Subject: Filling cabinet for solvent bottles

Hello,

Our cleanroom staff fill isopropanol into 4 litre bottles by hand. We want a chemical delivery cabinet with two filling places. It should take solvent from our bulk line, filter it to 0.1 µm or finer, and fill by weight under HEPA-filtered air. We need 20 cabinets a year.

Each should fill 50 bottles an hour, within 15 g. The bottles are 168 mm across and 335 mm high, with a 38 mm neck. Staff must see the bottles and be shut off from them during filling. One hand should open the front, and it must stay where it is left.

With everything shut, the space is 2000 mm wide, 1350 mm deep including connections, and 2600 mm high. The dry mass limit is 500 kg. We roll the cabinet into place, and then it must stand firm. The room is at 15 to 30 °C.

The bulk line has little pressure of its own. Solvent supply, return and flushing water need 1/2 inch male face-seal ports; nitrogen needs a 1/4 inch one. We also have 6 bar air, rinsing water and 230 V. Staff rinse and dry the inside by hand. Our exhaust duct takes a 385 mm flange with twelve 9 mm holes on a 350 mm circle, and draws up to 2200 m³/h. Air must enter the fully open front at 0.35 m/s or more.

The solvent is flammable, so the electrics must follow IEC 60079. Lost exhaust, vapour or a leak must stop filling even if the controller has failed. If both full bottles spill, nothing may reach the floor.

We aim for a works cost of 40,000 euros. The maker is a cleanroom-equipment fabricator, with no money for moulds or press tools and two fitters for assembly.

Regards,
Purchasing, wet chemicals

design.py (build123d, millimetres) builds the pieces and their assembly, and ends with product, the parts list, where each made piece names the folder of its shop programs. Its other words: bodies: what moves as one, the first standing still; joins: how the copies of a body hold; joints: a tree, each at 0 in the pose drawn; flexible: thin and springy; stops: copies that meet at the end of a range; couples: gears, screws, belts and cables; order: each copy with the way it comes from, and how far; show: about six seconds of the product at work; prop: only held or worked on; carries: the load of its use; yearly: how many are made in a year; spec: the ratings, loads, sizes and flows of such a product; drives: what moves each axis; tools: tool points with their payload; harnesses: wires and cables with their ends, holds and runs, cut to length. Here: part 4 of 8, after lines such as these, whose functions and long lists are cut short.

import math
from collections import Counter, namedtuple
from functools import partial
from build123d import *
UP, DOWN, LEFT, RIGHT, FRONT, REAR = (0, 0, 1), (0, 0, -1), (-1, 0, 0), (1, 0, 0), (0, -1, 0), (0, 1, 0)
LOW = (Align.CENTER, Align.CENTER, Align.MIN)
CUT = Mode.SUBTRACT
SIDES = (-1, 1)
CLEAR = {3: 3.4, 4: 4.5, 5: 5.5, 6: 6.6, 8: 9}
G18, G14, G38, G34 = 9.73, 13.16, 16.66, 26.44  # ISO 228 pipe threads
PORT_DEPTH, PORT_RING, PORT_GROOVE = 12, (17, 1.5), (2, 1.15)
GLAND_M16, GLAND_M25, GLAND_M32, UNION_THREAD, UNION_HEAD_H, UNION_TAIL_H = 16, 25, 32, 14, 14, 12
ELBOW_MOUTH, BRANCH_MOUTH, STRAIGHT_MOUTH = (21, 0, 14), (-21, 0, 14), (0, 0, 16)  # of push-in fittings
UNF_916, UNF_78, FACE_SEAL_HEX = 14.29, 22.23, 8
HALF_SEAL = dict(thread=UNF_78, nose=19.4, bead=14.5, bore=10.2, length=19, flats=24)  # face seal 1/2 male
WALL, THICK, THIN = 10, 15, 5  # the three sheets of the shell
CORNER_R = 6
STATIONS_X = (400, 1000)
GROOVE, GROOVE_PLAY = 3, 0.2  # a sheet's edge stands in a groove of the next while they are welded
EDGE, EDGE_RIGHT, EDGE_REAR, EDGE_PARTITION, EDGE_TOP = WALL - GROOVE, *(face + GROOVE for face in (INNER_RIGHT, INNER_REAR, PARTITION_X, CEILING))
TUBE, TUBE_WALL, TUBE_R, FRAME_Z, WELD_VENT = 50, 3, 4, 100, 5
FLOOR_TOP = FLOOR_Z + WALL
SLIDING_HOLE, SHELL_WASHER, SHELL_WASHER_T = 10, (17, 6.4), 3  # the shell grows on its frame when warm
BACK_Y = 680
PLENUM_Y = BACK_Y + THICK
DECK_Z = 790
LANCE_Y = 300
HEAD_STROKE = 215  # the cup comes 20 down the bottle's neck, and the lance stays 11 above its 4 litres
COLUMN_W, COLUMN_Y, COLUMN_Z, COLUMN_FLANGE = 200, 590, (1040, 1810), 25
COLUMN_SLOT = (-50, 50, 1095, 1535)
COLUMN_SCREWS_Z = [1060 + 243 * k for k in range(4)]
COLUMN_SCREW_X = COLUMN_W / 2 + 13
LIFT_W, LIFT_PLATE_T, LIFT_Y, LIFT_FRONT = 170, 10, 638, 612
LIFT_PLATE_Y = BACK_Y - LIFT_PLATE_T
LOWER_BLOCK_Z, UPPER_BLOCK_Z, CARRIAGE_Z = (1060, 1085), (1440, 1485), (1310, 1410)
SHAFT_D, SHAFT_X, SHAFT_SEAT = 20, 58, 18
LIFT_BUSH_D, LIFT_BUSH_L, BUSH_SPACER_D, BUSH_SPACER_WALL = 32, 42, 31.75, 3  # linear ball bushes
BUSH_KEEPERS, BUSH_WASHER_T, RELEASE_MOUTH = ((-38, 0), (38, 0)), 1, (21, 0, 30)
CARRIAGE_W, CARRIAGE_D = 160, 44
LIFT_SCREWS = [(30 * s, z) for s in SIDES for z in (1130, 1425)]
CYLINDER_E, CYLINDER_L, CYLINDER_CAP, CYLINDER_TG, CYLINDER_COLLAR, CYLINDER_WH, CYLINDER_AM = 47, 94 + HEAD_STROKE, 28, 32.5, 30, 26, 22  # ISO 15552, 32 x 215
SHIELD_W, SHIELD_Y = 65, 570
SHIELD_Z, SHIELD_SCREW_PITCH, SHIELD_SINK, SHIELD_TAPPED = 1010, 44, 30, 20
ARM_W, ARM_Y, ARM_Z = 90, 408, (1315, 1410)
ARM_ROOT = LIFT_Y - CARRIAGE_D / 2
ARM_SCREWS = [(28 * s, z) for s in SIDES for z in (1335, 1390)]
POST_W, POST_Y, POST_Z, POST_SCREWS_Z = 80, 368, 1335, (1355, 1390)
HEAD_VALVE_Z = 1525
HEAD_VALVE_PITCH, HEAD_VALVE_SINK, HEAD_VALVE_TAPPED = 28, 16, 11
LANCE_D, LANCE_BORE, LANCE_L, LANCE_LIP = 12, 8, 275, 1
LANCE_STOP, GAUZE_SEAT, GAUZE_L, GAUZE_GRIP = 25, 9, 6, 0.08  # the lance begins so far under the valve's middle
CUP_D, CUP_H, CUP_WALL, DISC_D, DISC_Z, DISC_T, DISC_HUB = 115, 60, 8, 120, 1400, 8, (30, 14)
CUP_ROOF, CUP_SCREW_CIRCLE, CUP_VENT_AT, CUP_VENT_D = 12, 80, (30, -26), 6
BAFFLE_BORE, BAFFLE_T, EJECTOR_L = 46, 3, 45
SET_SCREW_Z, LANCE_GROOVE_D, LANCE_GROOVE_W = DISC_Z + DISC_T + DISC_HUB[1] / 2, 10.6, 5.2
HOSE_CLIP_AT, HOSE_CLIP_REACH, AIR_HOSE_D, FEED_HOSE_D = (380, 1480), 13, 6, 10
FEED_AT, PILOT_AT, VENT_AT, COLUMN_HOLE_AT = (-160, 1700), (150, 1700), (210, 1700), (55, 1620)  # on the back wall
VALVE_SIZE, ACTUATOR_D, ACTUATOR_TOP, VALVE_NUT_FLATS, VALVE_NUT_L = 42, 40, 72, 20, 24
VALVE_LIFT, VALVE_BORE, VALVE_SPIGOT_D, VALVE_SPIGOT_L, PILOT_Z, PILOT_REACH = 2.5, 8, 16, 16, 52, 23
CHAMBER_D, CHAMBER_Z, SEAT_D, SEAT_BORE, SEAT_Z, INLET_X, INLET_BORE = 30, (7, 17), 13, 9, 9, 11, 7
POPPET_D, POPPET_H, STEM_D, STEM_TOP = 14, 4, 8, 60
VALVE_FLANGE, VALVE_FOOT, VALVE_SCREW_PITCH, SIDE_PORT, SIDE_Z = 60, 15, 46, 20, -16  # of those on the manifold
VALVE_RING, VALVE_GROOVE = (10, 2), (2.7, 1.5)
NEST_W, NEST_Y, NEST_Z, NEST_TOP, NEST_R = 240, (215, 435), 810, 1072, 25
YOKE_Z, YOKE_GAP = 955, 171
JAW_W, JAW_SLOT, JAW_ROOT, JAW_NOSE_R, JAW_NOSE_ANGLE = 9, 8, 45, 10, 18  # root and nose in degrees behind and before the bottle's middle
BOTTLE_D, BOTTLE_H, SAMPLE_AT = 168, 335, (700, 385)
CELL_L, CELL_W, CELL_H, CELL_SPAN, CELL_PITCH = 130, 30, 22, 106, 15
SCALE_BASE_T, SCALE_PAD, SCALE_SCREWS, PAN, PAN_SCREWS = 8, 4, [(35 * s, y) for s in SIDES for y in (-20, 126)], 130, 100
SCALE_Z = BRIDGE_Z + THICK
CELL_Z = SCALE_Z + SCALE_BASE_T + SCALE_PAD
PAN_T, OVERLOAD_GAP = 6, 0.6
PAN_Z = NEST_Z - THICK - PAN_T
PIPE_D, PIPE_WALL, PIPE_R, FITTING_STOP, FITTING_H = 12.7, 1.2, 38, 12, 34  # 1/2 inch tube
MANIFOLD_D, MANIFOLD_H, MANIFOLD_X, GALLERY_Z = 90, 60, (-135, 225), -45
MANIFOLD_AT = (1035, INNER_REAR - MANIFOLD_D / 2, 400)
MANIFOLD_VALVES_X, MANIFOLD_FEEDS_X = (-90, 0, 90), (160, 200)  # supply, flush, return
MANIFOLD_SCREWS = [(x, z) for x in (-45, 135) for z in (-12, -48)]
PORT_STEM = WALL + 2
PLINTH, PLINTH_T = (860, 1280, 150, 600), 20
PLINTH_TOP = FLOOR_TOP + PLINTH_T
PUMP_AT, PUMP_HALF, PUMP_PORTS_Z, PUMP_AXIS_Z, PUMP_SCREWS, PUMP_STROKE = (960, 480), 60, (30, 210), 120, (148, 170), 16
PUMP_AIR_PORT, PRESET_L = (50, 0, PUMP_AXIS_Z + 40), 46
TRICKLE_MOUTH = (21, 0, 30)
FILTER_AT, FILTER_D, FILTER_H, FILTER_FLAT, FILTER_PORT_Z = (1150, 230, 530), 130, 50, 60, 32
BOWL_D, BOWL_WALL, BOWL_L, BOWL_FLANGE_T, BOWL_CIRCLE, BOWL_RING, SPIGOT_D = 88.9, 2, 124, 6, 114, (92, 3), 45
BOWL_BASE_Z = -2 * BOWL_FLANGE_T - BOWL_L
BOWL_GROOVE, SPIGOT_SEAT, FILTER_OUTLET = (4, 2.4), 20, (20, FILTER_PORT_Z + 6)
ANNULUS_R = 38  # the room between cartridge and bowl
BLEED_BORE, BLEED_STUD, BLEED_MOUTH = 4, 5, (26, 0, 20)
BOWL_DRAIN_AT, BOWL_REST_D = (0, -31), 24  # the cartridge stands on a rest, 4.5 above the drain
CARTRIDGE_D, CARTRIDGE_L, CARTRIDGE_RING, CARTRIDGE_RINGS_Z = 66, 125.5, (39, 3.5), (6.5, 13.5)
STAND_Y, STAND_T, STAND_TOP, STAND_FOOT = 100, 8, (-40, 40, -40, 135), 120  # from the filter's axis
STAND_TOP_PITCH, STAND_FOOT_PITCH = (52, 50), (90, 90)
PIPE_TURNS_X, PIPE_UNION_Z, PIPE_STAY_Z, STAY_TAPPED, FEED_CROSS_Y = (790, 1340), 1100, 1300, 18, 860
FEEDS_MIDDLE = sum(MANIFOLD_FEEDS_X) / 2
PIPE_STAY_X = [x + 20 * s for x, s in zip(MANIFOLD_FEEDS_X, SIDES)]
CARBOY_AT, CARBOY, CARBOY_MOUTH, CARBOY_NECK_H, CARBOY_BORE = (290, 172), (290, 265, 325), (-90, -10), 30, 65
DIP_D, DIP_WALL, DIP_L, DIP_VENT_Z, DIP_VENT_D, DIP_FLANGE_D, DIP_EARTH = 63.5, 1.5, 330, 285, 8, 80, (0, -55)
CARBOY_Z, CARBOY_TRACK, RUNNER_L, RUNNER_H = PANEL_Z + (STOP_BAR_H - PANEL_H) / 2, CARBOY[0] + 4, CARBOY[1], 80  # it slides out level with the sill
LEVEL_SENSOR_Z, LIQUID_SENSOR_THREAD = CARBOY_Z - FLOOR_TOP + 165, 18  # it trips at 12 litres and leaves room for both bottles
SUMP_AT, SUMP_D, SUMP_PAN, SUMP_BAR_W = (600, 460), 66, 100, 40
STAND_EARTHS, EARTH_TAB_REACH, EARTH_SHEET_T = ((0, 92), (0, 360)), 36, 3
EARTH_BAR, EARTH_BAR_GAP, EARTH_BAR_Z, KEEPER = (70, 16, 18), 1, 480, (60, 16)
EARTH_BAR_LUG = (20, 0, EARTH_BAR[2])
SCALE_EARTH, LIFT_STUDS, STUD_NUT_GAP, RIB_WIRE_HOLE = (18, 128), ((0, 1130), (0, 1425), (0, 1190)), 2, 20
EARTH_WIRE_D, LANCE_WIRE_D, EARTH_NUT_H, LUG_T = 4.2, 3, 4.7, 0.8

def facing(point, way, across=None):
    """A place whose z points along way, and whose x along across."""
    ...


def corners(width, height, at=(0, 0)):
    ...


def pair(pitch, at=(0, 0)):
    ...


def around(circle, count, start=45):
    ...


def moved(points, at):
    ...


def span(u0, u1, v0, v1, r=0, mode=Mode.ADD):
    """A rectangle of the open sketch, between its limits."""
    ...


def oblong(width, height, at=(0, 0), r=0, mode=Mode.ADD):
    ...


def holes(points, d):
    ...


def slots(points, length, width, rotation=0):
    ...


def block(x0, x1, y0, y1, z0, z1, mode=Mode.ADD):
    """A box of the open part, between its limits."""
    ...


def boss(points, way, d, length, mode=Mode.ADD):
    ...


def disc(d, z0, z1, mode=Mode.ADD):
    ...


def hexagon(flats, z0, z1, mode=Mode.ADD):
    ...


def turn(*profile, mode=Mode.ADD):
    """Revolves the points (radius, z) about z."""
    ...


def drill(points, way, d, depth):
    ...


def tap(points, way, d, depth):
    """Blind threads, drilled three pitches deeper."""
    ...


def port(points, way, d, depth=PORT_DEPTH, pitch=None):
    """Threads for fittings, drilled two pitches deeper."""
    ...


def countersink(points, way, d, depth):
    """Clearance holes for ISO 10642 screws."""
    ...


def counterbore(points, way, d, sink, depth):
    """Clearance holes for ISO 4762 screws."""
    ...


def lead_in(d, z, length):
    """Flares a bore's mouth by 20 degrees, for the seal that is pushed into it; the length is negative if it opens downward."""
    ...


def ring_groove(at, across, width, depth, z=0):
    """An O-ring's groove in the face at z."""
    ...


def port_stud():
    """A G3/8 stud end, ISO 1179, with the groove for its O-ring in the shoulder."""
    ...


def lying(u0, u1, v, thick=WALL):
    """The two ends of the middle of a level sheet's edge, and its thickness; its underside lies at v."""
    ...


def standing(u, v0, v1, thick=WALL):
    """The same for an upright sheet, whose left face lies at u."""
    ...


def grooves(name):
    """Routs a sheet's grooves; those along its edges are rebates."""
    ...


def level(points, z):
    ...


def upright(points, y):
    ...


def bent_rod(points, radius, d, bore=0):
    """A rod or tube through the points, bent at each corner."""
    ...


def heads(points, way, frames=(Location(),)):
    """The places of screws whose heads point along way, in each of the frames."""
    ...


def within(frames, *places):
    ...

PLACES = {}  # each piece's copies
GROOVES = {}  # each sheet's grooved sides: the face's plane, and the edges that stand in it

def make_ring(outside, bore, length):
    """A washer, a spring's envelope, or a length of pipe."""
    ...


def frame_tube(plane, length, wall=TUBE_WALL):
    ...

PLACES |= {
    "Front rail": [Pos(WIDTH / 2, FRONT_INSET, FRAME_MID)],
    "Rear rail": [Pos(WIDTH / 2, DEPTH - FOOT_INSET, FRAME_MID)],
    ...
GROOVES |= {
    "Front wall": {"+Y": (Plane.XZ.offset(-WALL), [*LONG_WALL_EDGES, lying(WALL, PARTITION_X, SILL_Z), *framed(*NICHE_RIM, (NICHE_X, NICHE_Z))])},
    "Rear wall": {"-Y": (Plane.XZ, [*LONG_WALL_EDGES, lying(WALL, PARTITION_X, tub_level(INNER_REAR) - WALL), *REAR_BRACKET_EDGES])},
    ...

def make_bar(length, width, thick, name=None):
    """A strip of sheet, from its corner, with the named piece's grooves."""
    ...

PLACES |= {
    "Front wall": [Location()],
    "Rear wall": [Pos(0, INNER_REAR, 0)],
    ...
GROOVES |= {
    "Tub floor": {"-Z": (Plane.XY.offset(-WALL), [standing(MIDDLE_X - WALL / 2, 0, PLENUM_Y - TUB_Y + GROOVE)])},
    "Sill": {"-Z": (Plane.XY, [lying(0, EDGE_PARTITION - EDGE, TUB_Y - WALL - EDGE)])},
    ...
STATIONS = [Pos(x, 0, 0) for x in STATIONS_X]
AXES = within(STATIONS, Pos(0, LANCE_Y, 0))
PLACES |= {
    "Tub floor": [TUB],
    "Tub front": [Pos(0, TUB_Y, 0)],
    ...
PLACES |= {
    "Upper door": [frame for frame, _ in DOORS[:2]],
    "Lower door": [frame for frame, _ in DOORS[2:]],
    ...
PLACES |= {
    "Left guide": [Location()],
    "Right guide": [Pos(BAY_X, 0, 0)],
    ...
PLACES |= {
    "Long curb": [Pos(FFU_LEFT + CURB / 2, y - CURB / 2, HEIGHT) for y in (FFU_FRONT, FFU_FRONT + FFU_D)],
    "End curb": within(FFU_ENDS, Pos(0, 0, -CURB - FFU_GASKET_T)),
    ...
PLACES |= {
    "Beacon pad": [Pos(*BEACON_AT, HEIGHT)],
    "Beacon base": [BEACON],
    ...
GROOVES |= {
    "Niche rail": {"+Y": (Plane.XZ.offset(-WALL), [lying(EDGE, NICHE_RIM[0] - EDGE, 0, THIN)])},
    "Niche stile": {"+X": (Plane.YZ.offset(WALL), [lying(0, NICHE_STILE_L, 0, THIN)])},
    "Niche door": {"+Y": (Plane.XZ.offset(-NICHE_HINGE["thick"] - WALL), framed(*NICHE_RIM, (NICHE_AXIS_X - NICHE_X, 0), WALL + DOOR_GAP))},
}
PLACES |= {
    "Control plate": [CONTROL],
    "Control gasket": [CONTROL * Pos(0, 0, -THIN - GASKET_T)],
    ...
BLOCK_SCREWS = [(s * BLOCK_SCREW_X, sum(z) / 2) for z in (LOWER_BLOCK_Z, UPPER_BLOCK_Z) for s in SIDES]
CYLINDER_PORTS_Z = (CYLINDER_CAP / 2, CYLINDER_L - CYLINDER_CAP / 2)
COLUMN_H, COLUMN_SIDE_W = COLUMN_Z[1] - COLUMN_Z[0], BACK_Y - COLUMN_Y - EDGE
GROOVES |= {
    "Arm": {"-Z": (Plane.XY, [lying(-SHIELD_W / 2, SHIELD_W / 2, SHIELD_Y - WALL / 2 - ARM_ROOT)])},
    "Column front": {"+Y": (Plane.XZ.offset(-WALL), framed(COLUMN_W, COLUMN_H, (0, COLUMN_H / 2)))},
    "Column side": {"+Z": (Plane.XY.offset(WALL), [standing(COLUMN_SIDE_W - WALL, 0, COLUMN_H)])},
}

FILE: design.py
def make_column_front():
    with BuildPart() as front:
        with BuildSketch(Plane.XZ):
            span(-COLUMN_W / 2, COLUMN_W / 2, 0, COLUMN_H)
            span(*COLUMN_SLOT[:2], *[z - COLUMN_Z[0] for z in COLUMN_SLOT[2:]], 4, CUT)
        extrude(amount=-WALL)
        grooves("Column front")
    return front.part


def make_column_side():
    return make_bar(COLUMN_SIDE_W, COLUMN_H, WALL, "Column side")


def make_column_end():
    return make_bar(COLUMN_W - 2 * WALL, COLUMN_SIDE_W, WALL)

def make_column_flange():
    half = COLUMN_H / 2
    with BuildPart() as flange:
        with BuildSketch(Plane.XZ):
            span(-GROOVE, COLUMN_FLANGE, -half, half)
            holes([(COLUMN_SCREW_X - COLUMN_W / 2, z - COLUMN_Z[0] - half) for z in COLUMN_SCREWS_Z], CLEAR[5])
        extrude(amount=WALL / 2, both=True)
    return flange.part


LIFTS = within(STATIONS, Pos(0, LIFT_Y, 0))
CYLINDERS = within(LIFTS, Pos(0, 0, UPPER_BLOCK_Z[1]))
CARRIAGE_ENDS = within(LIFTS, *[facing((0, 0, z), way, RIGHT) for z, way in zip(CARRIAGE_Z, (DOWN, UP))])
PLACES |= {
    "Lift plate": within(STATIONS, Pos(0, LIFT_PLATE_Y, LOWER_BLOCK_Z[0])),
    "Lift screw": heads(upright(LIFT_SCREWS, LIFT_PLATE_Y), FRONT, STATIONS),
    "Lower block": within(LIFTS, Pos(0, 0, LOWER_BLOCK_Z[0])),
    "Upper block": within(LIFTS, Pos(0, 0, UPPER_BLOCK_Z[0])),
    "Block screw": heads(upright(BLOCK_SCREWS, BACK_Y), REAR, STATIONS),
    "Guide shaft": within(LIFTS, *[Pos(s * SHAFT_X, 0, LOWER_BLOCK_Z[1] - SHAFT_SEAT) for s in SIDES]),
    "Carriage": within(LIFTS, Pos(0, 0, CARRIAGE_Z[0])),
    "Lift bush": heads(level(pair(2 * SHAFT_X), -LIFT_BUSH_L), UP, CARRIAGE_ENDS),
    "Bush spacer": heads(level(pair(2 * SHAFT_X), CARRIAGE_Z[0] + LIFT_BUSH_L), UP, LIFTS),
    "Bush washer": heads(level(BUSH_KEEPERS, 0), UP, CARRIAGE_ENDS),
    "Bush screw": heads(level(BUSH_KEEPERS, BUSH_WASHER_T), UP, CARRIAGE_ENDS),
    "Cylinder body": CYLINDERS,
    "Cylinder rod": CYLINDERS,
    "Cylinder screw": heads(level(corners(CYLINDER_TG, CYLINDER_TG), UPPER_BLOCK_Z[0] + 7), DOWN, LIFTS),
    "Holding valve": within(CYLINDERS, facing((CYLINDER_E / 2, 0, CYLINDER_PORTS_Z[0]), RIGHT, UP)),
    "Flow control": within(CYLINDERS, facing((CYLINDER_E / 2, 0, CYLINDER_PORTS_Z[1]), RIGHT, DOWN)),
    "Reed switch": within(CYLINDERS, *[Pos(0, 1.5 - CYLINDER_E / 2, 50 + rise) for rise in (0, HEAD_STROKE)]),
    "Rod coupling": within(LIFTS, Pos(0, 0, CARRIAGE_Z[1])),
    "Arm": within(STATIONS, Pos(0, ARM_ROOT, ARM_Z[0])),
    "Arm screw": heads(upright(ARM_SCREWS, ARM_ROOT + CARRIAGE_D - 9), REAR, STATIONS),
    "Splash shield": within(STATIONS, Pos(0, SHIELD_Y, ARM_Z[0])),
    "Shield screw": heads(level(pair(SHIELD_SCREW_PITCH, (0, SHIELD_Y)), ARM_Z[1] - SHIELD_SINK), UP, STATIONS),
    "Column front": within(STATIONS, Pos(0, COLUMN_Y, COLUMN_Z[0])),
    "Column side": within(STATIONS, *[facing((s * (COLUMN_W / 2 - WALL), COLUMN_Y + EDGE, z), (s, 0, 0), REAR) for s, z in zip(SIDES, COLUMN_Z[::-1])]),
    "Column end": within(STATIONS, *[Pos(WALL - COLUMN_W / 2, COLUMN_Y + EDGE, z) for z in (COLUMN_Z[0], COLUMN_Z[1] - WALL)]),
    "Column flange": within(STATIONS, *[Pos(0, BACK_Y - WALL / 2, sum(COLUMN_Z) / 2) * Rot(0, 0, a) * Pos(COLUMN_W / 2, 0) for a in (180, 0)]),
    "Column screw": heads([(s * COLUMN_SCREW_X, BACK_Y - WALL, z) for s in SIDES for z in COLUMN_SCREWS_Z], FRONT, STATIONS),
}


# ---------------------------------------------------------------- Bought diaphragm valves: a spring shuts them, pilot air opens them

VALVE_SCREWS = corners(VALVE_SCREW_PITCH, VALVE_SCREW_PITCH)
VALVE_PORTS = [(0, 0), (SIDE_PORT, 0)]
PILOT_PORTS = {side: (side * PILOT_REACH, 0, PILOT_Z) for side in SIDES}


def valve_actuator(side):
    """The actuator, with its pilot port on that side, over the chamber and the seat; the inlet rises beside the seat."""
    turn((0, 0), (ACTUATOR_D / 2, 0), (ACTUATOR_D / 2, ACTUATOR_TOP - 2), (ACTUATOR_D / 2 - 2, ACTUATOR_TOP), (0, ACTUATOR_TOP))
    boss([PILOT_PORTS[side]], (-side, 0, 0), 16, PILOT_REACH)
    port([PILOT_PORTS[side]], (-side, 0, 0), G18, 8)
    disc(CHAMBER_D, *CHAMBER_Z, CUT)
    disc(SEAT_D, CHAMBER_Z[0], SEAT_Z)
    disc(SEAT_BORE, -SEAT_BORE / 2, SEAT_Z, CUT)
    disc(STEM_D + 0.06, SEAT_Z, STEM_TOP + VALVE_LIFT, CUT)
    drill([(INLET_X, 0, 0)], UP, INLET_BORE, CHAMBER_Z[0])


def make_fill_valve_body():
    """The hose comes in at +x and the lance leaves at -x; two screws hold its base."""
    end = VALVE_SIZE / 2 + VALVE_SPIGOT_L
    with BuildPart() as body:
        Box(VALVE_SIZE, VALVE_SIZE, VALVE_SIZE)
        fillet(body.edges().filter_by(Axis.Z), 3)
        boss([(-end, 0, 0)], RIGHT, VALVE_SPIGOT_D, 2 * end)
        valve_actuator(1)
        drill([(INLET_X - VALVE_BORE / 2, 0, 0)], RIGHT, VALVE_BORE, end)
        drill([(0, 0, 0)], LEFT, VALVE_BORE, end)
        drill([(-LANCE_STOP, 0, 0)], LEFT, LANCE_D, end)
        drill([(0, s * HEAD_VALVE_PITCH / 2, -VALVE_SIZE / 2) for s in SIDES], UP, 5, HEAD_VALVE_TAPPED)
    return body.part


def make_valve_nut(bore):
    """A compression nut with its ferrule."""
    with BuildPart() as nut:
        disc(VALVE_NUT_FLATS - 1, 0, VALVE_NUT_L)
        chamfer(nut.edges().group_by(Axis.Z)[-1], 2)
        hexagon(VALVE_NUT_FLATS, 0, VALVE_SPIGOT_L)
        disc(VALVE_SPIGOT_D, 0, VALVE_SPIGOT_L, CUT)
        disc(bore, 0, VALVE_NUT_L, CUT)
    return nut.part


def make_line_valve_body():
    """Stands on the manifold, with an O-ring round each port in its foot."""
    with BuildPart() as body:
        with BuildSketch(Plane.XY.offset(-VALVE_FOOT)):
            oblong(VALVE_FLANGE, VALVE_FLANGE, r=4)
            holes(VALVE_SCREWS, CLEAR[5])
        extrude(amount=VALVE_FOOT + VALVE_SIZE / 2)
        valve_actuator(-1)
        drill(level(VALVE_PORTS, -VALVE_FOOT), UP, VALVE_BORE, VALVE_FOOT)
        drill([(INLET_X - VALVE_BORE / 2, 0, 0)], RIGHT, SEAT_BORE, SIDE_PORT - INLET_X + SEAT_BORE)
        for at in VALVE_PORTS:
            ring_groove(at, sum(VALVE_RING), *VALVE_GROOVE, -VALVE_FOOT)
    return body.part


def make_valve_poppet():
    with BuildPart() as poppet:
        disc(POPPET_D, SEAT_Z, SEAT_Z + POPPET_H)
        disc(STEM_D, SEAT_Z, STEM_TOP)
    return poppet.part


MANIFOLD = Pos(MANIFOLD_AT)
FILL_VALVES = within(AXES, facing((0, 0, HEAD_VALVE_Z), FRONT, UP))
LINE_VALVES = [MANIFOLD * Pos(x, 0, VALVE_FOOT) * Rot(0, 0, 90) for x in MANIFOLD_VALVES_X]
PLACES |= {
    "Fill valve body": FILL_VALVES,
    "Fill valve poppet": FILL_VALVES,
    "Hose nut": heads([(VALVE_SIZE / 2, 0, 0)], RIGHT, FILL_VALVES),
    "Lance nut": heads([(-VALVE_SIZE / 2, 0, 0)], LEFT, FILL_VALVES),
    "Pilot union": heads([PILOT_PORTS[1]], RIGHT, FILL_VALVES),
    "Line valve body": LINE_VALVES,
    "Line valve poppet": LINE_VALVES,
    "Valve ring": heads(level(VALVE_PORTS, VALVE_GROOVE[1] / 2 - VALVE_FOOT), UP, LINE_VALVES),
    "Valve screw": heads(level(VALVE_SCREWS, VALVE_SIZE / 2), UP, LINE_VALVES),
    "Pilot elbow": within(LINE_VALVES, facing(PILOT_PORTS[-1], LEFT, UP)),
}


# ---------------------------------------------------------------- Filling heads


def make_head_post():
    deep, valve_z = ARM_Y - POST_Y, HEAD_VALVE_Z - POST_Z
    with BuildPart() as post:
        block(-POST_W / 2, POST_W / 2, 0, deep, 0, valve_z + VALVE_SIZE / 2)
        counterbore([(0, 0, z - POST_Z) for z in POST_SCREWS_Z], REAR, 8, 10, deep)
        counterbore(upright(pair(HEAD_VALVE_PITCH, (0, valve_z)), deep), FRONT, 5, HEAD_VALVE_SINK, deep)
        for s in SIDES:
            tap([(s * POST_W / 2, HOSE_CLIP_AT[0] - POST_Y, HOSE_CLIP_AT[1] - POST_Z)], (-s, 0, 0), 4, 10)
    return post.part


def make_valve_spacer():
    """Holds the valve off the post, over the middle of the cup."""
    with BuildPart() as spacer:
        with BuildSketch():
            oblong(VALVE_SIZE, VALVE_SIZE, r=3)
            holes(pair(HEAD_VALVE_PITCH), CLEAR[5])
        extrude(amount=POST_Y - LANCE_Y - VALVE_SIZE / 2)
    return spacer.part


def make_p_clip(d):
    """The hose or wire runs along y."""
    with BuildPart() as clip:
        with BuildSketch(Plane.XZ):
            span(-HOSE_CLIP_REACH, 6, 0, 2)
            with Locations((-HOSE_CLIP_REACH, d / 2 + 1.5)):
                Circle(d / 2 + 1)
                Circle(d / 2, mode=CUT)
        extrude(amount=5, both=True)
        disc(CLEAR[4], 0, 2, CUT)
    return clip.part


def make_lance():
    """A plain tube, which the valve's nut grips. It is coated outside with black PTFE, which sheds drops."""
    groove = [SET_SCREW_Z - HEAD_VALVE_Z + LANCE_STOP + s * LANCE_GROOVE_W / 2 for s in SIDES]
    with BuildPart() as lance:
        disc(LANCE_D, -LANCE_L, 0)
        chamfer(lance.edges().filter_by(GeomType.CIRCLE), LANCE_LIP)  # drops part from a narrow lip
        disc(LANCE_D, *groove, CUT)
        disc(LANCE_GROOVE_D, *groove)  # the fume cup's set screw seats here, on bare steel
        disc(LANCE_BORE, -LANCE_L, 0, CUT)
        disc(GAUZE_SEAT, -LANCE_L, GAUZE_L - LANCE_L, CUT)
    return lance.part


def make_lance_gauze():
    """The liquid hangs in its meshes, so the lance stays full and doesn't drip."""
    with BuildPart() as gauze:
        disc(GAUZE_SEAT + GAUZE_GRIP, 0, GAUZE_L)
        drill(level([(0, 0), *around(5.4, 6)], 0), UP, 2.4, GAUZE_L)  # the meshes
    return gauze.part


def make_cup_disc():
    with BuildPart() as plate:
        disc(DISC_D, 0, DISC_T)
        disc(DISC_HUB[0], DISC_T, DISC_T + DISC_HUB[1])
        disc(LANCE_D + 0.2, 0, DISC_T + DISC_HUB[1], CUT)
        drill([(0, 0, SET_SCREW_Z - DISC_Z)], LEFT, 5, DISC_HUB[0])
        countersink(level(around(CUP_SCREW_CIRCLE, 3, 30), DISC_T), DOWN, 5, DISC_T)
        drill([(*CUP_VENT_AT, 0)], UP, G18, DISC_T)
    return plate.part


def make_fume_cup():
    with BuildPart() as cup:
        disc(CUP_D, -CUP_H, 0)
        disc(CUP_D - 2 * CUP_WALL, -CUP_H, -CUP_ROOF, CUT)
        disc(LANCE_D + 1, -CUP_H, 0, CUT)
        drill(level(around(CUP_SCREW_CIRCLE, 3, 30), 0), DOWN, 5, CUP_ROOF)
        drill([(*CUP_VENT_AT, 0)], DOWN, CUP_VENT_D, CUP_ROOF)
    return cup.part


def make_cup_baffle():
    """Closes the cup round the bottle's neck, which it must not touch while the scale weighs."""
    return make_ring(CUP_D - 2 * CUP_WALL - GROOVE_PLAY, BAFFLE_BORE, BAFFLE_T)


def bulkhead_stem():
    """Goes through the back wall, with a push-in end for a 6 tube in its tip."""
    disc(UNION_THREAD, -THICK - UNION_TAIL_H, 0)
    hexagon(UNION_THREAD + 3, 0, 5)
    disc(14, 5, 22)
    boss([ELBOW_MOUTH], LEFT, 12, 2 * ELBOW_MOUTH[0])
    disc(5, -THICK - UNION_TAIL_H, 17, CUT)


def make_pilot_tee():
    """The air that opens a fill valve also works its station's ejector."""
    with BuildPart() as tee:
        bulkhead_stem()
        drill([ELBOW_MOUTH], LEFT, 4, 2 * ELBOW_MOUTH[0])
    return tee.part


def make_vent_ejector():
    """Air comes in at +x, draws the cup's vapour through the stem, and blows it into the plenum."""
    outlet = (-EJECTOR_L, 0, ELBOW_MOUTH[2])
    with BuildPart() as ejector:
        bulkhead_stem()
        boss([outlet], RIGHT, 13, EJECTOR_L - 10)
        drill([ELBOW_MOUTH], LEFT, 4, 15)
        drill([ELBOW_MOUTH], LEFT, 0.7, ELBOW_MOUTH[0])  # nozzle
        drill([outlet], RIGHT, 4, EJECTOR_L)  # diffuser
    return ejector.part


def tube_gland(at, way):
    """The nut of a compression fitting for the 1/2 inch tube."""
    start = Vector(at)
    with BuildSketch(Plane(start + Vector(way) * (FITTING_H - 18), z_dir=way)) as nut:
        RegularPolygon(11, 6, major_radius=False)
    extrude(nut.sketch, 18)
    boss([at], way, 19, FITTING_H)
    drill([start + Vector(way) * FITTING_STOP], way, PIPE_D, FITTING_H)


def make_tube_fitting():
    with BuildPart() as fitting:
        hexagon(22, 0, 8)
        tube_gland((0, 0, 0), UP)
        port_stud()
        disc(10, -PORT_DEPTH, FITTING_H, CUT)
    return fitting.part


def make_feed_union():
    with BuildPart() as union:
        hexagon(32, EARTH_SHEET_T, EARTH_SHEET_T + 8)
        disc(G34, -THICK, EARTH_SHEET_T)
        disc(22, 8, 32)
        tube_gland((0, 0, -THICK), DOWN)
        disc(VALVE_BORE, -THICK - FITTING_H, 32, CUT)
    return union.part


def make_earth_tab():
    """Lies under a feed union. The stud in it joins the lance's earth wire to the lift's, metal on metal."""
    with BuildPart() as tab:
        with BuildSketch():
            with Locations((EARTH_TAB_REACH / 2 - 5, 0)):
                SlotCenterToCenter(EARTH_TAB_REACH - 10, 38)
            holes([(0, 0)], 27)
            holes([(EARTH_TAB_REACH, 0)], 5)
        extrude(amount=EARTH_SHEET_T)
    return tab.part


DISCS = within(AXES, Pos(0, 0, DISC_Z))
HOSE_CLIPS = within(STATIONS, facing((POST_W / 2, *HOSE_CLIP_AT), RIGHT, REAR))
WIRE_CLIPS = within(STATIONS, facing((-POST_W / 2, *HOSE_CLIP_AT), LEFT, UP))
CUP_HUBS = within(AXES, facing((0, 0, SET_SCREW_Z), LEFT, REAR))
LANCES = within(AXES, Pos(0, 0, HEAD_VALVE_Z - LANCE_STOP))
EARTH_TABS = within(STATIONS, facing((FEED_AT[0], BACK_Y, FEED_AT[1]), FRONT, DOWN))
PLACES |= {
    "Head post": within(STATIONS, Pos(0, POST_Y, POST_Z)),
    "Post screw": heads([(0, POST_Y + 10, z) for z in POST_SCREWS_Z], FRONT, STATIONS),
    "Valve spacer": within(STATIONS, facing((0, POST_Y, HEAD_VALVE_Z), FRONT, RIGHT)),
    "Head valve screw": heads(upright(pair(HEAD_VALVE_PITCH, (0, HEAD_VALVE_Z)), ARM_Y - HEAD_VALVE_SINK), REAR, STATIONS),
    "Lance": LANCES,
    "Lance gauze": within(LANCES, Pos(0, 0, -LANCE_L)),
    "Cup disc": DISCS,
    "Fume cup": DISCS,
    "Cup baffle": within(DISCS, Pos(0, 0, -CUP_H)),
    "Cup screw": heads(level(around(CUP_SCREW_CIRCLE, 3, 30), DISC_T), UP, DISCS),
    "Cup set screw": within(CUP_HUBS, Pos(0, 0, LANCE_GROOVE_D / 2 + 25)),
    "Earth nut": within(CUP_HUBS, *[Pos(0, 0, DISC_HUB[0] / 2 + k * (EARTH_NUT_H + LUG_T)) for k in (0, 1)]),
    "Vent elbow": within(DISCS, facing((*CUP_VENT_AT, DISC_T), UP, REAR)),
    "Hose clip": HOSE_CLIPS,
    "Wire clip": WIRE_CLIPS,
    "Clip screw": [clip * Pos(0, 0, 2) for clips in zip(HOSE_CLIPS, WIRE_CLIPS) for clip in clips],
    "Earth tab": EARTH_TABS,
    "Feed union": heads(upright([FEED_AT], BACK_Y), FRONT, STATIONS),
    "Pilot tee": within(STATIONS, facing((PILOT_AT[0], PLENUM_Y, PILOT_AT[1]), REAR, UP)),
    "Vent ejector": within(STATIONS, facing((VENT_AT[0], PLENUM_Y, VENT_AT[1]), REAR, UP)),
}


# ---------------------------------------------------------------- Scales and bottle nests; the origin lies on the lance's axis

CELL_END = (CELL_L - CELL_SPAN) / 2
NEST_FRONT, NEST_REAR = (y - LANCE_Y for y in NEST_Y)
NEST_BACK_W = NEST_W - 2 * EDGE
GROOVES |= {
    "Nest floor": {"+Z": (Plane.XY, [*[standing(x, NEST_FRONT, NEST_REAR) for x in (-NEST_W / 2, NEST_W / 2 - WALL)], lying(-NEST_W / 2, NEST_W / 2, NEST_REAR - WALL)])},
    **{
        f"{hand} nest side": {up: (Plane.YZ.offset(-s * WALL / 2), [lying(NEST_FRONT, NEST_REAR, YOKE_Z - NEST_Z), standing(NEST_REAR - WALL, -GROOVE, NEST_TOP - NEST_Z)])}
        for hand, up, s in zip(("Left", "Right"), ("+X", "-X"), SIDES)
    },
    "Nest back": {"+Z": (Plane.XY.offset(WALL), [lying(0, NEST_BACK_W, YOKE_Z - NEST_Z)])},
}


def make_scale_base():
    with BuildPart() as base:
        with BuildSketch():
            span(-47, 47, -32, CELL_SPAN + 32, CORNER_R)
            holes(SCALE_SCREWS, CLEAR[6])
            holes([SCALE_EARTH], 5)
        extrude(amount=SCALE_BASE_T)
        block(-CELL_W / 2, CELL_W / 2, CELL_SPAN - CELL_END, CELL_SPAN + CELL_END, SCALE_BASE_T, SCALE_BASE_T + SCALE_PAD)
        block(-CELL_W / 2, CELL_W / 2, -CELL_END, CELL_END, SCALE_BASE_T, SCALE_BASE_T + SCALE_PAD - OVERLOAD_GAP)  # overload stop
        countersink(level(pair(CELL_PITCH, (0, CELL_SPAN)), 0), UP, 6, SCALE_BASE_T + SCALE_PAD)
    return base.part


def make_load_cell():
    with BuildPart() as cell:
        with BuildSketch(Plane.YZ):
            span(-CELL_END, CELL_SPAN + CELL_END, 0, CELL_H)
            slots([(CELL_SPAN / 2, CELL_H / 2)], 56, 16)
        extrude(amount=CELL_W / 2, both=True)
        drill(level(corners(CELL_PITCH, CELL_SPAN, (0, CELL_SPAN / 2)), 0), UP, 6, CELL_H)
    return cell.part


def make_scale_stem():
    with BuildPart() as stem:
        with BuildSketch():
            oblong(40, 2 * CELL_END, r=3)
            holes(pair(CELL_PITCH), CLEAR[6])
        extrude(amount=PAN_Z - CELL_Z - CELL_H)
    return stem.part


def make_scale_pan():
    with BuildPart() as pan:
        with BuildSketch():
            oblong(PAN, PAN, r=15)
            holes(corners(PAN_SCREWS, PAN_SCREWS), 5)
        extrude(amount=PAN_T)
        countersink(level(pair(CELL_PITCH), PAN_T), DOWN, 6, PAN_T)
    return pan.part


def make_nest_floor():
    with BuildPart() as floor:
        block(-NEST_W / 2, NEST_W / 2, NEST_FRONT, NEST_REAR, -THICK, 0)
        countersink(level(corners(PAN_SCREWS, PAN_SCREWS), 0), DOWN, 5, THICK)
        grooves("Nest floor")
    return floor.part


def nest_side(name):
    with BuildPart() as side:
        with BuildSketch(Plane.YZ) as outline:
            span(NEST_FRONT, NEST_REAR, -GROOVE, NEST_TOP - NEST_Z)
            fillet(outline.vertices().group_by(Axis.X)[0].sort_by(Axis.Y)[-1], NEST_R)
        extrude(amount=WALL / 2, both=True)
        grooves(name)
    return side.part


def make_left_nest_side():
    return nest_side("Left nest side")


def make_right_nest_side():
    return nest_side("Right nest side")


def make_nest_back():
    with BuildPart() as back:
        with BuildSketch():
            span(0, NEST_BACK_W, -GROOVE, NEST_TOP - NEST_Z)
        extrude(amount=WALL)
        grooves("Nest back")
    return back.part


def make_nest_yoke():
    """Two springy jaws close in front of the bottle and keep it under the lance."""
    slot_r, nose = YOKE_GAP / 2 + JAW_W + JAW_SLOT / 2, Vector(BOTTLE_D / 2 + JAW_NOSE_R, 0).rotate(Axis.Z, -JAW_NOSE_ANGLE)
    with BuildPart() as yoke:
        with BuildSketch() as outline:
            span(0, NEST_BACK_W / 2, NEST_FRONT, NEST_REAR - EDGE)
            holes([(0, 0)], YOKE_GAP)
            span(0, YOKE_GAP / 2, NEST_FRONT, 0, mode=CUT)
            with Locations(nose):
                Circle(JAW_NOSE_R)
            fillet(outline.vertices().sort_by_distance(nose)[:2], 2 * JAW_NOSE_R)
            SlotArc(Edge.make_circle(slot_r, start_angle=0, end_angle=JAW_ROOT), JAW_SLOT, mode=CUT)
            span(slot_r - JAW_SLOT / 2, slot_r + JAW_SLOT / 2, NEST_FRONT, 0, mode=CUT)
            mirror(about=Plane.YZ)
        extrude(amount=WALL)
    return yoke.part


def make_bottle(d, high, shoulder, neck):
    with BuildPart() as bottle:
        with BuildSketch(Plane.XZ):
            for wall, mode in ((0, Mode.ADD), (1.5, CUT)):
                with BuildSketch(mode=mode):
                    with BuildLine():
                        Polyline((d / 2 - wall, shoulder), (d / 2 - wall, wall), (0, wall), (0, high), (neck / 2 - wall, high), (neck / 2 - wall, high - neck - wall))
                        TangentArc((d / 2 - wall, shoulder), (neck / 2 - wall, high - neck - wall), tangent=(0, 1))
                    make_face()
        revolve(axis=Axis.Z)
    return bottle.part


NESTS = within(AXES, Pos(0, 0, NEST_Z))
PLACES |= {
    "Scale base": within(AXES, Pos(0, 0, SCALE_Z)),
    "Scale screw": heads(level(SCALE_SCREWS, SCALE_Z + SCALE_BASE_T), UP, AXES),
    "Load cell": within(AXES, Pos(0, 0, CELL_Z)),
    "Cell screw": heads(level(pair(CELL_PITCH, (0, CELL_SPAN)), SCALE_Z), DOWN, AXES),
    "Scale stem": within(AXES, Pos(0, 0, CELL_Z + CELL_H)),
    "Scale pan": within(AXES, Pos(0, 0, PAN_Z)),
    "Pan screw": heads(level(pair(CELL_PITCH), PAN_Z + PAN_T), UP, AXES),
    "Nest floor": NESTS,
    "Left nest side": within(NESTS, Pos((WALL - NEST_W) / 2, 0)),
    "Right nest side": within(NESTS, Pos((NEST_W - WALL) / 2, 0)),
    "Nest back": within(NESTS, facing((-NEST_BACK_W / 2, NEST_REAR, 0), FRONT, RIGHT)),
    "Nest yoke": within(AXES, Pos(0, 0, YOKE_Z)),
    "Nest screw": heads(level(corners(PAN_SCREWS, PAN_SCREWS), 0), UP, NESTS),
    "Bottle": NESTS[1:],
    "Sample bottle": [Pos(*SAMPLE_AT, DECK_Z)],
}


# ---------------------------------------------------------------- Manifold, pump, filter and pipes

STAND_TOP_SCREWS, STAND_FOOT_SCREWS = corners(*STAND_TOP_PITCH), corners(*STAND_FOOT_PITCH, (0, STAND_Y))
GROOVES["Carboy runner"] = {"+Z": (Plane.XY.offset(WALL), [lying(0, RUNNER_L, CARBOY_Z - THICK - FLOOR_TOP, THICK)])}


def make_manifold():
    left, right = MANIFOLD_X
    with BuildPart() as manifold:
        block(left, right, -MANIFOLD_D / 2, MANIFOLD_D / 2, -MANIFOLD_H, 0)
        for x in MANIFOLD_VALVES_X:
            drill([(x, 0, 0)], DOWN, VALVE_BORE, -GALLERY_Z)
            drill([(x, SIDE_PORT, 0)], DOWN, VALVE_BORE, -SIDE_Z)
            drill([(x, MANIFOLD_D / 2, SIDE_Z)], FRONT, 10, MANIFOLD_D / 2 - SIDE_PORT + 5)
            port([(x, MANIFOLD_D / 2, SIDE_Z)], FRONT, G38)
            tap(level(moved(VALVE_SCREWS, (x, 0)), 0), DOWN, 5, 16)
        for end, way, last in ((left, RIGHT, MANIFOLD_VALVES_X[1]), (right, LEFT, MANIFOLD_VALVES_X[2])):  # suction and pressure galleries
            drill([(end, 0, GALLERY_Z)], way, 12, abs(last - end) + 5)
            port([(end, 0, GALLERY_Z)], way, G38)
        drill([(x, 0, 0) for x in MANIFOLD_FEEDS_X], DOWN, 10, -GALLERY_Z)
        port([(x, 0, 0) for x in MANIFOLD_FEEDS_X], DOWN, G38)
        tap(upright(MANIFOLD_SCREWS, MANIFOLD_D / 2), FRONT, 6, 18)
    return manifold.part


def make_face_seal(stem, port_thread, thread, nose, bead, bore, length, flats):
    """A male face seal connector; the stem reaches through the wall to the port at z = 0."""
    tip = stem + FACE_SEAL_HEX + length
    with BuildPart() as connector:
        disc(port_thread, 2 - PORT_DEPTH, 0)
        disc(thread, 0, tip - 4.8)
        hexagon(flats, stem, stem + FACE_SEAL_HEX)
        disc(nose, 0, tip - 0.4)
        with Locations((0, 0, tip - 0.8)):
            Torus(bead / 2, 0.8)
        disc(bore, -PORT_DEPTH, tip, CUT)
    return connector.part


def make_liquid_port():
    with BuildPart() as connector:
        add(make_face_seal(PORT_STEM, G38, **HALF_SEAL))
        port_stud()
    return connector.part


def make_port_cap(thread, flats, length, depth):
    """Shuts a face seal port until the site's line is made up; the origin lies on the bead."""
    with BuildPart() as cap:
        hexagon(flats, -depth, length - depth)
        disc(thread, -depth, 0, CUT)
    return cap.part


def make_plinth():
    with BuildPart() as plinth:
        with BuildSketch():
            span(*PLINTH, CORNER_R)
            holes(corners(*PUMP_SCREWS, PUMP_AT) + moved(STAND_FOOT_SCREWS, FILTER_AT), 6)
        extrude(amount=PLINTH_T)
    return plinth.part


def make_pump_body():
    with BuildPart() as pump:
        with BuildSketch():
            oblong(PUMP_SCREWS[0] + 20, 200, r=CORNER_R)
            holes(corners(*PUMP_SCREWS), CLEAR[6])
        extrude(amount=10)
        block(-50, 50, -30, 30, 40, 200)
        for z in PUMP_PORTS_Z:
            block(-PUMP_HALF, PUMP_HALF - 20, -90, 90, z - 20, z + 20)
        for s in SIDES:
            boss([(0, 30 * s, PUMP_AXIS_Z)], (0, s, 0), 150, 50)
        for s in SIDES:
            drill([(0, 40 * s, PUMP_AXIS_Z)], (0, s, 0), 100, 30)
            drill([(0, 62 * s, PUMP_PORTS_Z[0])], UP, 10, PUMP_PORTS_Z[1] - PUMP_PORTS_Z[0])
        drill([(0, -40, PUMP_AXIS_Z)], REAR, 12.1, 80)
        for z in PUMP_PORTS_Z:
            drill([(0, -70, z)], REAR, 14, 140)
            drill([(-PUMP_HALF, 0, z)], RIGHT, 12, PUMP_HALF)
            drill([(-PUMP_HALF, 0, z)], RIGHT, G38, PORT_DEPTH)
        drill([PUMP_AIR_PORT], LEFT, G18, 10)
        boss([(50, 0, PUMP_AXIS_Z - 30)], RIGHT, 30, 45)  # silencer
    return pump.part


def make_pump_shuttle():
    with BuildPart() as shuttle:
        boss([(0, -50, 0)], REAR, 12, 100)
        for s in SIDES:
            boss([(0, (40 + PUMP_STROKE / 2) * s, 0)], (0, s, 0), 80, 4)
    return shuttle.part


def make_pump_regulator():
    """The pump stalls at the pressure of its air, so the liquid's cannot rise above this one's."""
    with BuildPart() as regulator:
        disc(G18, -6, 0)
        disc(16, 0, PRESET_L)
        hexagon(17, PRESET_L - 14, PRESET_L)
        disc(G18, PRESET_L - 8, PRESET_L, CUT)
        disc(5, -6, PRESET_L, CUT)
    return regulator.part


def make_trickle_valve():
    """A shuttle valve. Air by its second inlet passes a needle, and the pump creeps through the last 150 g."""
    with BuildPart() as valve:
        disc(G18, -6, 0)
        hexagon(13, 0, 5)
        disc(12.8, 5, 38)
        disc(8, 38, 48)  # the needle's knob
        boss([ELBOW_MOUTH, TRICKLE_MOUTH], LEFT, 12, ELBOW_MOUTH[0])
        disc(4.2, -6, 33, CUT)
        drill([ELBOW_MOUTH, TRICKLE_MOUTH], LEFT, 4, ELBOW_MOUTH[0])
    return valve.part

def make_filter_head():
    with BuildPart() as head:
        with BuildSketch():
            Circle(FILTER_D / 2)
            Rectangle(2 * FILTER_FLAT, FILTER_D, mode=Mode.INTERSECT)
        extrude(amount=FILTER_H)
        ring_groove((0, 0), sum(BOWL_RING), *BOWL_GROOVE)
        disc(SPIGOT_D, 0, SPIGOT_SEAT, CUT)
        lead_in(SPIGOT_D, 0, -3)
        drill([(0, 0, 0)], UP, *FILTER_OUTLET)
        drill([(-ANNULUS_R, 0, 0)], UP, 8, FILTER_PORT_Z)  # the inlet opens outside the cartridge
        drill([(0, -ANNULUS_R, 0)], UP, 5, FILTER_H)  # vent
        port([(0, -ANNULUS_R, FILTER_H)], DOWN, G18, 8)
        for s, reach in zip(SIDES, (27, FILTER_FLAT)):
            drill([(s * FILTER_FLAT, 0, FILTER_PORT_Z)], (-s, 0, 0), 10, reach)
            port([(s * FILTER_FLAT, 0, FILTER_PORT_Z)], (-s, 0, 0), G38)
        tap(level(around(BOWL_CIRCLE, 4), 0), UP, 6, 12)
        tap(level(STAND_TOP_SCREWS, FILTER_H), DOWN, 6, 12)
    return head.part


def make_filter_bowl():
    """The rest in its bottom keeps the cartridge's spigot up in the head."""
    floor = -BOWL_FLANGE_T - BOWL_L
    with BuildPart() as bowl:
        disc(FILTER_D, -BOWL_FLANGE_T, 0)
        disc(BOWL_D, BOWL_BASE_Z, 0)
        disc(BOWL_D - 2 * BOWL_WALL, floor, 0, CUT)
        disc(BOWL_REST_D, floor, -CARTRIDGE_L)
        drill(level(around(BOWL_CIRCLE, 4), 0), DOWN, CLEAR[6], BOWL_FLANGE_T)
        drill([(*BOWL_DRAIN_AT, BOWL_BASE_Z)], UP, G18, BOWL_FLANGE_T)
    return bowl.part


def make_bleed_valve():
    """Vents or drains the filter into a 6 hose, which leaves along x."""
    with BuildPart() as valve:
        disc(G18, -BLEED_STUD, 0)
        hexagon(14, 0, 8)
        disc(14, 8, 28)
        disc(6, 28, 32)
        disc(20, 32, 38)  # the needle's knob
        boss([BLEED_MOUTH], LEFT, 11, BLEED_MOUTH[0])
        disc(BLEED_BORE, -BLEED_STUD, 14, CUT)
        drill([BLEED_MOUTH], LEFT, BLEED_BORE, BLEED_MOUTH[0])
    return valve.part


def make_cartridge():
    groove = CARTRIDGE_RING[0] / 2
    with BuildPart() as cartridge:
        disc(CARTRIDGE_D, -CARTRIDGE_L, 0)
        disc(SPIGOT_D - 0.4, 0, 18)
        for z in CARTRIDGE_RINGS_Z:
            turn((groove, z - 2.3), (SPIGOT_D, z - 2.3), (SPIGOT_D, z + 2.3), (groove, z + 2.3), mode=CUT)
        disc(30, 10 - CARTRIDGE_L, 18, CUT)
        drill([(0, -CARTRIDGE_D / 2, -40 * k) for k in (1, 2)], REAR, 12, CARTRIDGE_D)  # the membrane's pores
    return cartridge.part


STAND_H = FILTER_AT[2] + FILTER_H - STAND_T - PLINTH_TOP


def make_filter_stand():
    with BuildPart() as post:
        frame_tube(Plane.XY.offset(STAND_H / 2), STAND_H)
        drill(upright(STAND_EARTHS, TUBE / 2), FRONT, 5, TUBE_WALL)
    return post.part


def make_stand_foot():
    with BuildPart() as foot:
        with BuildSketch():
            oblong(STAND_FOOT, STAND_FOOT, (0, STAND_Y), CORNER_R)
            holes(STAND_FOOT_SCREWS, CLEAR[6])
        extrude(amount=STAND_T)
    return foot.part


def make_stand_top():
    with BuildPart() as top:
        with BuildSketch():
            span(*STAND_TOP, CORNER_R)
            holes(STAND_TOP_SCREWS, CLEAR[6])
            holes([(0, STAND_TOP[2])], 28)  # round the vent's valve
        extrude(amount=STAND_T)
    return top.part


def hairpin(start, end, x):
    return [start, (x, *start[1:]), (x, *end[1:]), end]


GALLERY_ENDS = [(MANIFOLD_AT[0] + x + s * FITTING_STOP, MANIFOLD_AT[1], MANIFOLD_AT[2] + GALLERY_Z) for s, x in zip(SIDES, MANIFOLD_X)]
PUMP_ENDS = [(PUMP_AT[0] - PUMP_HALF - FITTING_STOP, PUMP_AT[1], PLINTH_TOP + z) for z in PUMP_PORTS_Z]
FILTER_ENDS = [(FILTER_AT[0] + s * (FILTER_FLAT + FITTING_STOP), FILTER_AT[1], FILTER_AT[2] + FILTER_PORT_Z) for s in SIDES]
ROUTES = {
    "Suction pipe": hairpin(GALLERY_ENDS[0], PUMP_ENDS[0], PIPE_TURNS_X[0]),
    "Delivery pipe": hairpin(PUMP_ENDS[1], FILTER_ENDS[0], PIPE_TURNS_X[0]),
    "Filtrate pipe": hairpin(FILTER_ENDS[1], GALLERY_ENDS[1], PIPE_TURNS_X[1]),
}
for name, port_x, station_x, cross_y in zip(("Left feed pipe", "Right feed pipe"), MANIFOLD_FEEDS_X, STATIONS_X, (None, FEED_CROSS_Y)):
    foot_x, foot_y, end_x = MANIFOLD_AT[0] + port_x, MANIFOLD_AT[1], station_x + FEED_AT[0]
    plan = [(foot_x, foot_y), (foot_x, cross_y), (end_x, cross_y)] if cross_y else [(foot_x, foot_y), (end_x, foot_y)]
    ROUTES[name] = [(foot_x, foot_y, PIPE_UNION_Z + FITTING_STOP), *level([*plan, (end_x, BACK_Y + THICK + FITTING_STOP)], FEED_AT[1])]


def make_pipe(name):
    route = [Vector(point) - Vector(ROUTES[name][0]) for point in ROUTES[name]]
    with BuildPart() as pipe:
        bent_rod(route, PIPE_R, PIPE_D, PIPE_D - 2 * PIPE_WALL)
    return pipe.part


def make_riser_pipe():
    """Ends at a union, so that it and the feed pipe come out through the rear opening."""
    return make_ring(PIPE_D, PIPE_D - 2 * PIPE_WALL, PIPE_UNION_Z - MANIFOLD_AT[2] - 2 * FITTING_STOP)


def make_pipe_union():
    with BuildPart() as union:
        hexagon(22, -4, 4)
        for way in (UP, DOWN):
            tube_gland((0, 0, 0), way)
        disc(10, -FITTING_H, FITTING_H, CUT)
    return union.part


def make_pipe_stay():
    """The feed pipes lie in its open notches, under a screwed keeper."""
    with BuildPart() as stay:
        with BuildSketch():
            span(*PIPE_STAY_X, 0, MANIFOLD_D / 2 + GROOVE)
            holes([(x, 0) for x in MANIFOLD_FEEDS_X], PIPE_D)
        extrude(amount=THICK)
        tap([(FEEDS_MIDDLE, 0, THICK / 2)], REAR, 5, STAY_TAPPED)
    return stay.part


def make_stay_keeper():
    with BuildPart() as keeper:
        with BuildSketch():
            oblong(*KEEPER, r=3)
            holes([(0, 0)], CLEAR[5])
        extrude(amount=EARTH_SHEET_T)
    return keeper.part


def saddle(hole):
    """Half of the clamp that a screw draws onto both risers; their axes lie at z = 0."""
    length, width, high = EARTH_BAR
    with BuildSketch(Plane.XZ) as outline:
        span(-length / 2, length / 2, EARTH_BAR_GAP / 2, high)
        holes([(x - FEEDS_MIDDLE, 0) for x in MANIFOLD_FEEDS_X], PIPE_D)
    extrude(outline.sketch, width / 2, both=True)
    disc(hole, 0, high, CUT)


def make_earth_bar():
    with BuildPart() as bar:
        saddle(CLEAR[5])
        tap([EARTH_BAR_LUG], DOWN, 5, 7)
    return bar.part


def make_tapped_earth_bar():
    with BuildPart() as bar:
        saddle(5)
    return bar.part


def make_carboy():
    with BuildPart() as carboy:
        Box(*CARBOY, align=LOW)
        fillet(carboy.edges(), 25)
        with Locations((0, 0, 2)):
            with BuildPart(mode=Mode.PRIVATE) as room:
                Box(*[size - 4 for size in CARBOY], align=LOW)
                fillet(room.edges(), 23)
            add(room.part, mode=CUT)
        boss([(*CARBOY_MOUTH, CARBOY[2] - 2)], UP, CARBOY_BORE + 5, CARBOY_NECK_H + 2)
        drill([(*CARBOY_MOUTH, CARBOY[2] - 4)], UP, CARBOY_BORE, 40)
        bent_rod([(-30, 0, CARBOY[2] - 1), (-30, 0, CARBOY[2] + 28), (100, 0, CARBOY[2] + 28), (100, 0, CARBOY[2] - 1)], 16, 20)
    return carboy.part


def make_dip_tube():
    """Leads the waste to the carboy's floor and earths it; the carboy's air leaves by the cross hole."""
    with BuildPart() as tube:
        add(make_ring(DIP_D, DIP_D - 2 * DIP_WALL, DIP_L))
        drill([(0, 0, DIP_VENT_Z)], RIGHT, DIP_VENT_D, DIP_D)
    return tube.part


def make_dip_flange():
    with BuildPart() as flange:
        with BuildSketch():
            Circle(DIP_FLANGE_D / 2)
            SlotCenterPoint((0, DIP_EARTH[1] / 2), DIP_EARTH, 20)
            holes([(0, 0)], DIP_D + GROOVE_PLAY)
            holes([DIP_EARTH], 5)
        extrude(amount=EARTH_SHEET_T)
    return flange.part


def make_sensor_post():
    """Stands behind the carboy as its stop, with the sensor for a full carboy."""
    with BuildPart() as post:
        with BuildSketch(Plane.XZ):
            span(-50, 50, 0, LEVEL_SENSOR_Z + 30)
            holes([(0, LEVEL_SENSOR_Z)], LIQUID_SENSOR_THREAD)
        extrude(amount=-20)
    return post.part


def make_carboy_runner():
    return make_bar(RUNNER_L, RUNNER_H, WALL, "Carboy runner")


def make_carboy_shelf():
    return make_bar(CARBOY_TRACK + 2 * GROOVE, RUNNER_L, THICK)


def make_sump_pan():
    """Welded under the floor's hole, where the gutters end."""
    with BuildPart() as pan:
        with BuildSketch():
            oblong(SUMP_PAN, SUMP_PAN, r=CORNER_R)
        extrude(amount=-WALL)
        disc(SUMP_D, -GROOVE, 0, CUT)
    return pan.part


def make_sump_bar():
    """The leak sensor looks down from it, with its face 3 above the sump's bottom."""
    with BuildPart() as bar:
        with BuildSketch():
            oblong(SUMP_PAN, SUMP_BAR_W, r=CORNER_R)
            holes([(0, 0)], LIQUID_SENSOR_THREAD)
        extrude(amount=WALL)
    return bar.part


def make_barrel_sensor(d, ahead, behind):
    with BuildPart() as sensor:
        disc(d, -ahead, behind)
        hexagon(d + 5, 0, 4)
    return sensor.part


MANIFOLD_FIXINGS = heads(upright(MANIFOLD_SCREWS, MANIFOLD_D / 2 + WALL), REAR, [MANIFOLD])
PUMP = Pos(*PUMP_AT, PLINTH_TOP)
PUMP_AIR = PUMP * facing(PUMP_AIR_PORT, RIGHT, UP)
FILTER = Pos(FILTER_AT)
EARTH_CLAMP = facing((MANIFOLD_AT[0] + FEEDS_MIDDLE, MANIFOLD_AT[1], EARTH_BAR_Z), FRONT, RIGHT)
STAY_KEEPER = Pos(0, -PIPE_D / 2, PIPE_STAY_Z + THICK / 2 - EARTH_BAR_Z) * EARTH_CLAMP
SENSOR_POST = Pos(CARBOY_AT[0], CARBOY_AT[1] + CARBOY[1] / 2 + 2, FLOOR_TOP)
DIP_FLANGE = Pos(*CARBOY_AT, CARBOY_Z) * Pos(*CARBOY_MOUTH, CARBOY[2] + CARBOY_NECK_H)
PLACES |= {
    "Manifold": [MANIFOLD],
    "Manifold washer": MANIFOLD_FIXINGS,
    "Manifold screw": within(MANIFOLD_FIXINGS, Pos(0, 0, SHELL_WASHER_T)),
    "Liquid port": heads([(x, MANIFOLD_D / 2, SIDE_Z) for x in MANIFOLD_VALVES_X], REAR, [MANIFOLD]),
    "Liquid cap": heads([(x, MANIFOLD_D / 2 + PORT_STEM + FACE_SEAL_HEX + HALF_SEAL["length"], SIDE_Z) for x in MANIFOLD_VALVES_X], REAR, [MANIFOLD]),
    "Tube fitting": [MANIFOLD * facing((x, 0, GALLERY_Z), way) for x, way in zip(MANIFOLD_X, (LEFT, RIGHT))]
    + heads([(x, 0, 0) for x in MANIFOLD_FEEDS_X], UP, [MANIFOLD])
    + heads([(-PUMP_HALF, 0, z) for z in PUMP_PORTS_Z], LEFT, [PUMP])
    + [FILTER * facing((s * FILTER_FLAT, 0, FILTER_PORT_Z), (s, 0, 0)) for s in SIDES],
    "Plinth": [Pos(0, 0, FLOOR_TOP)],
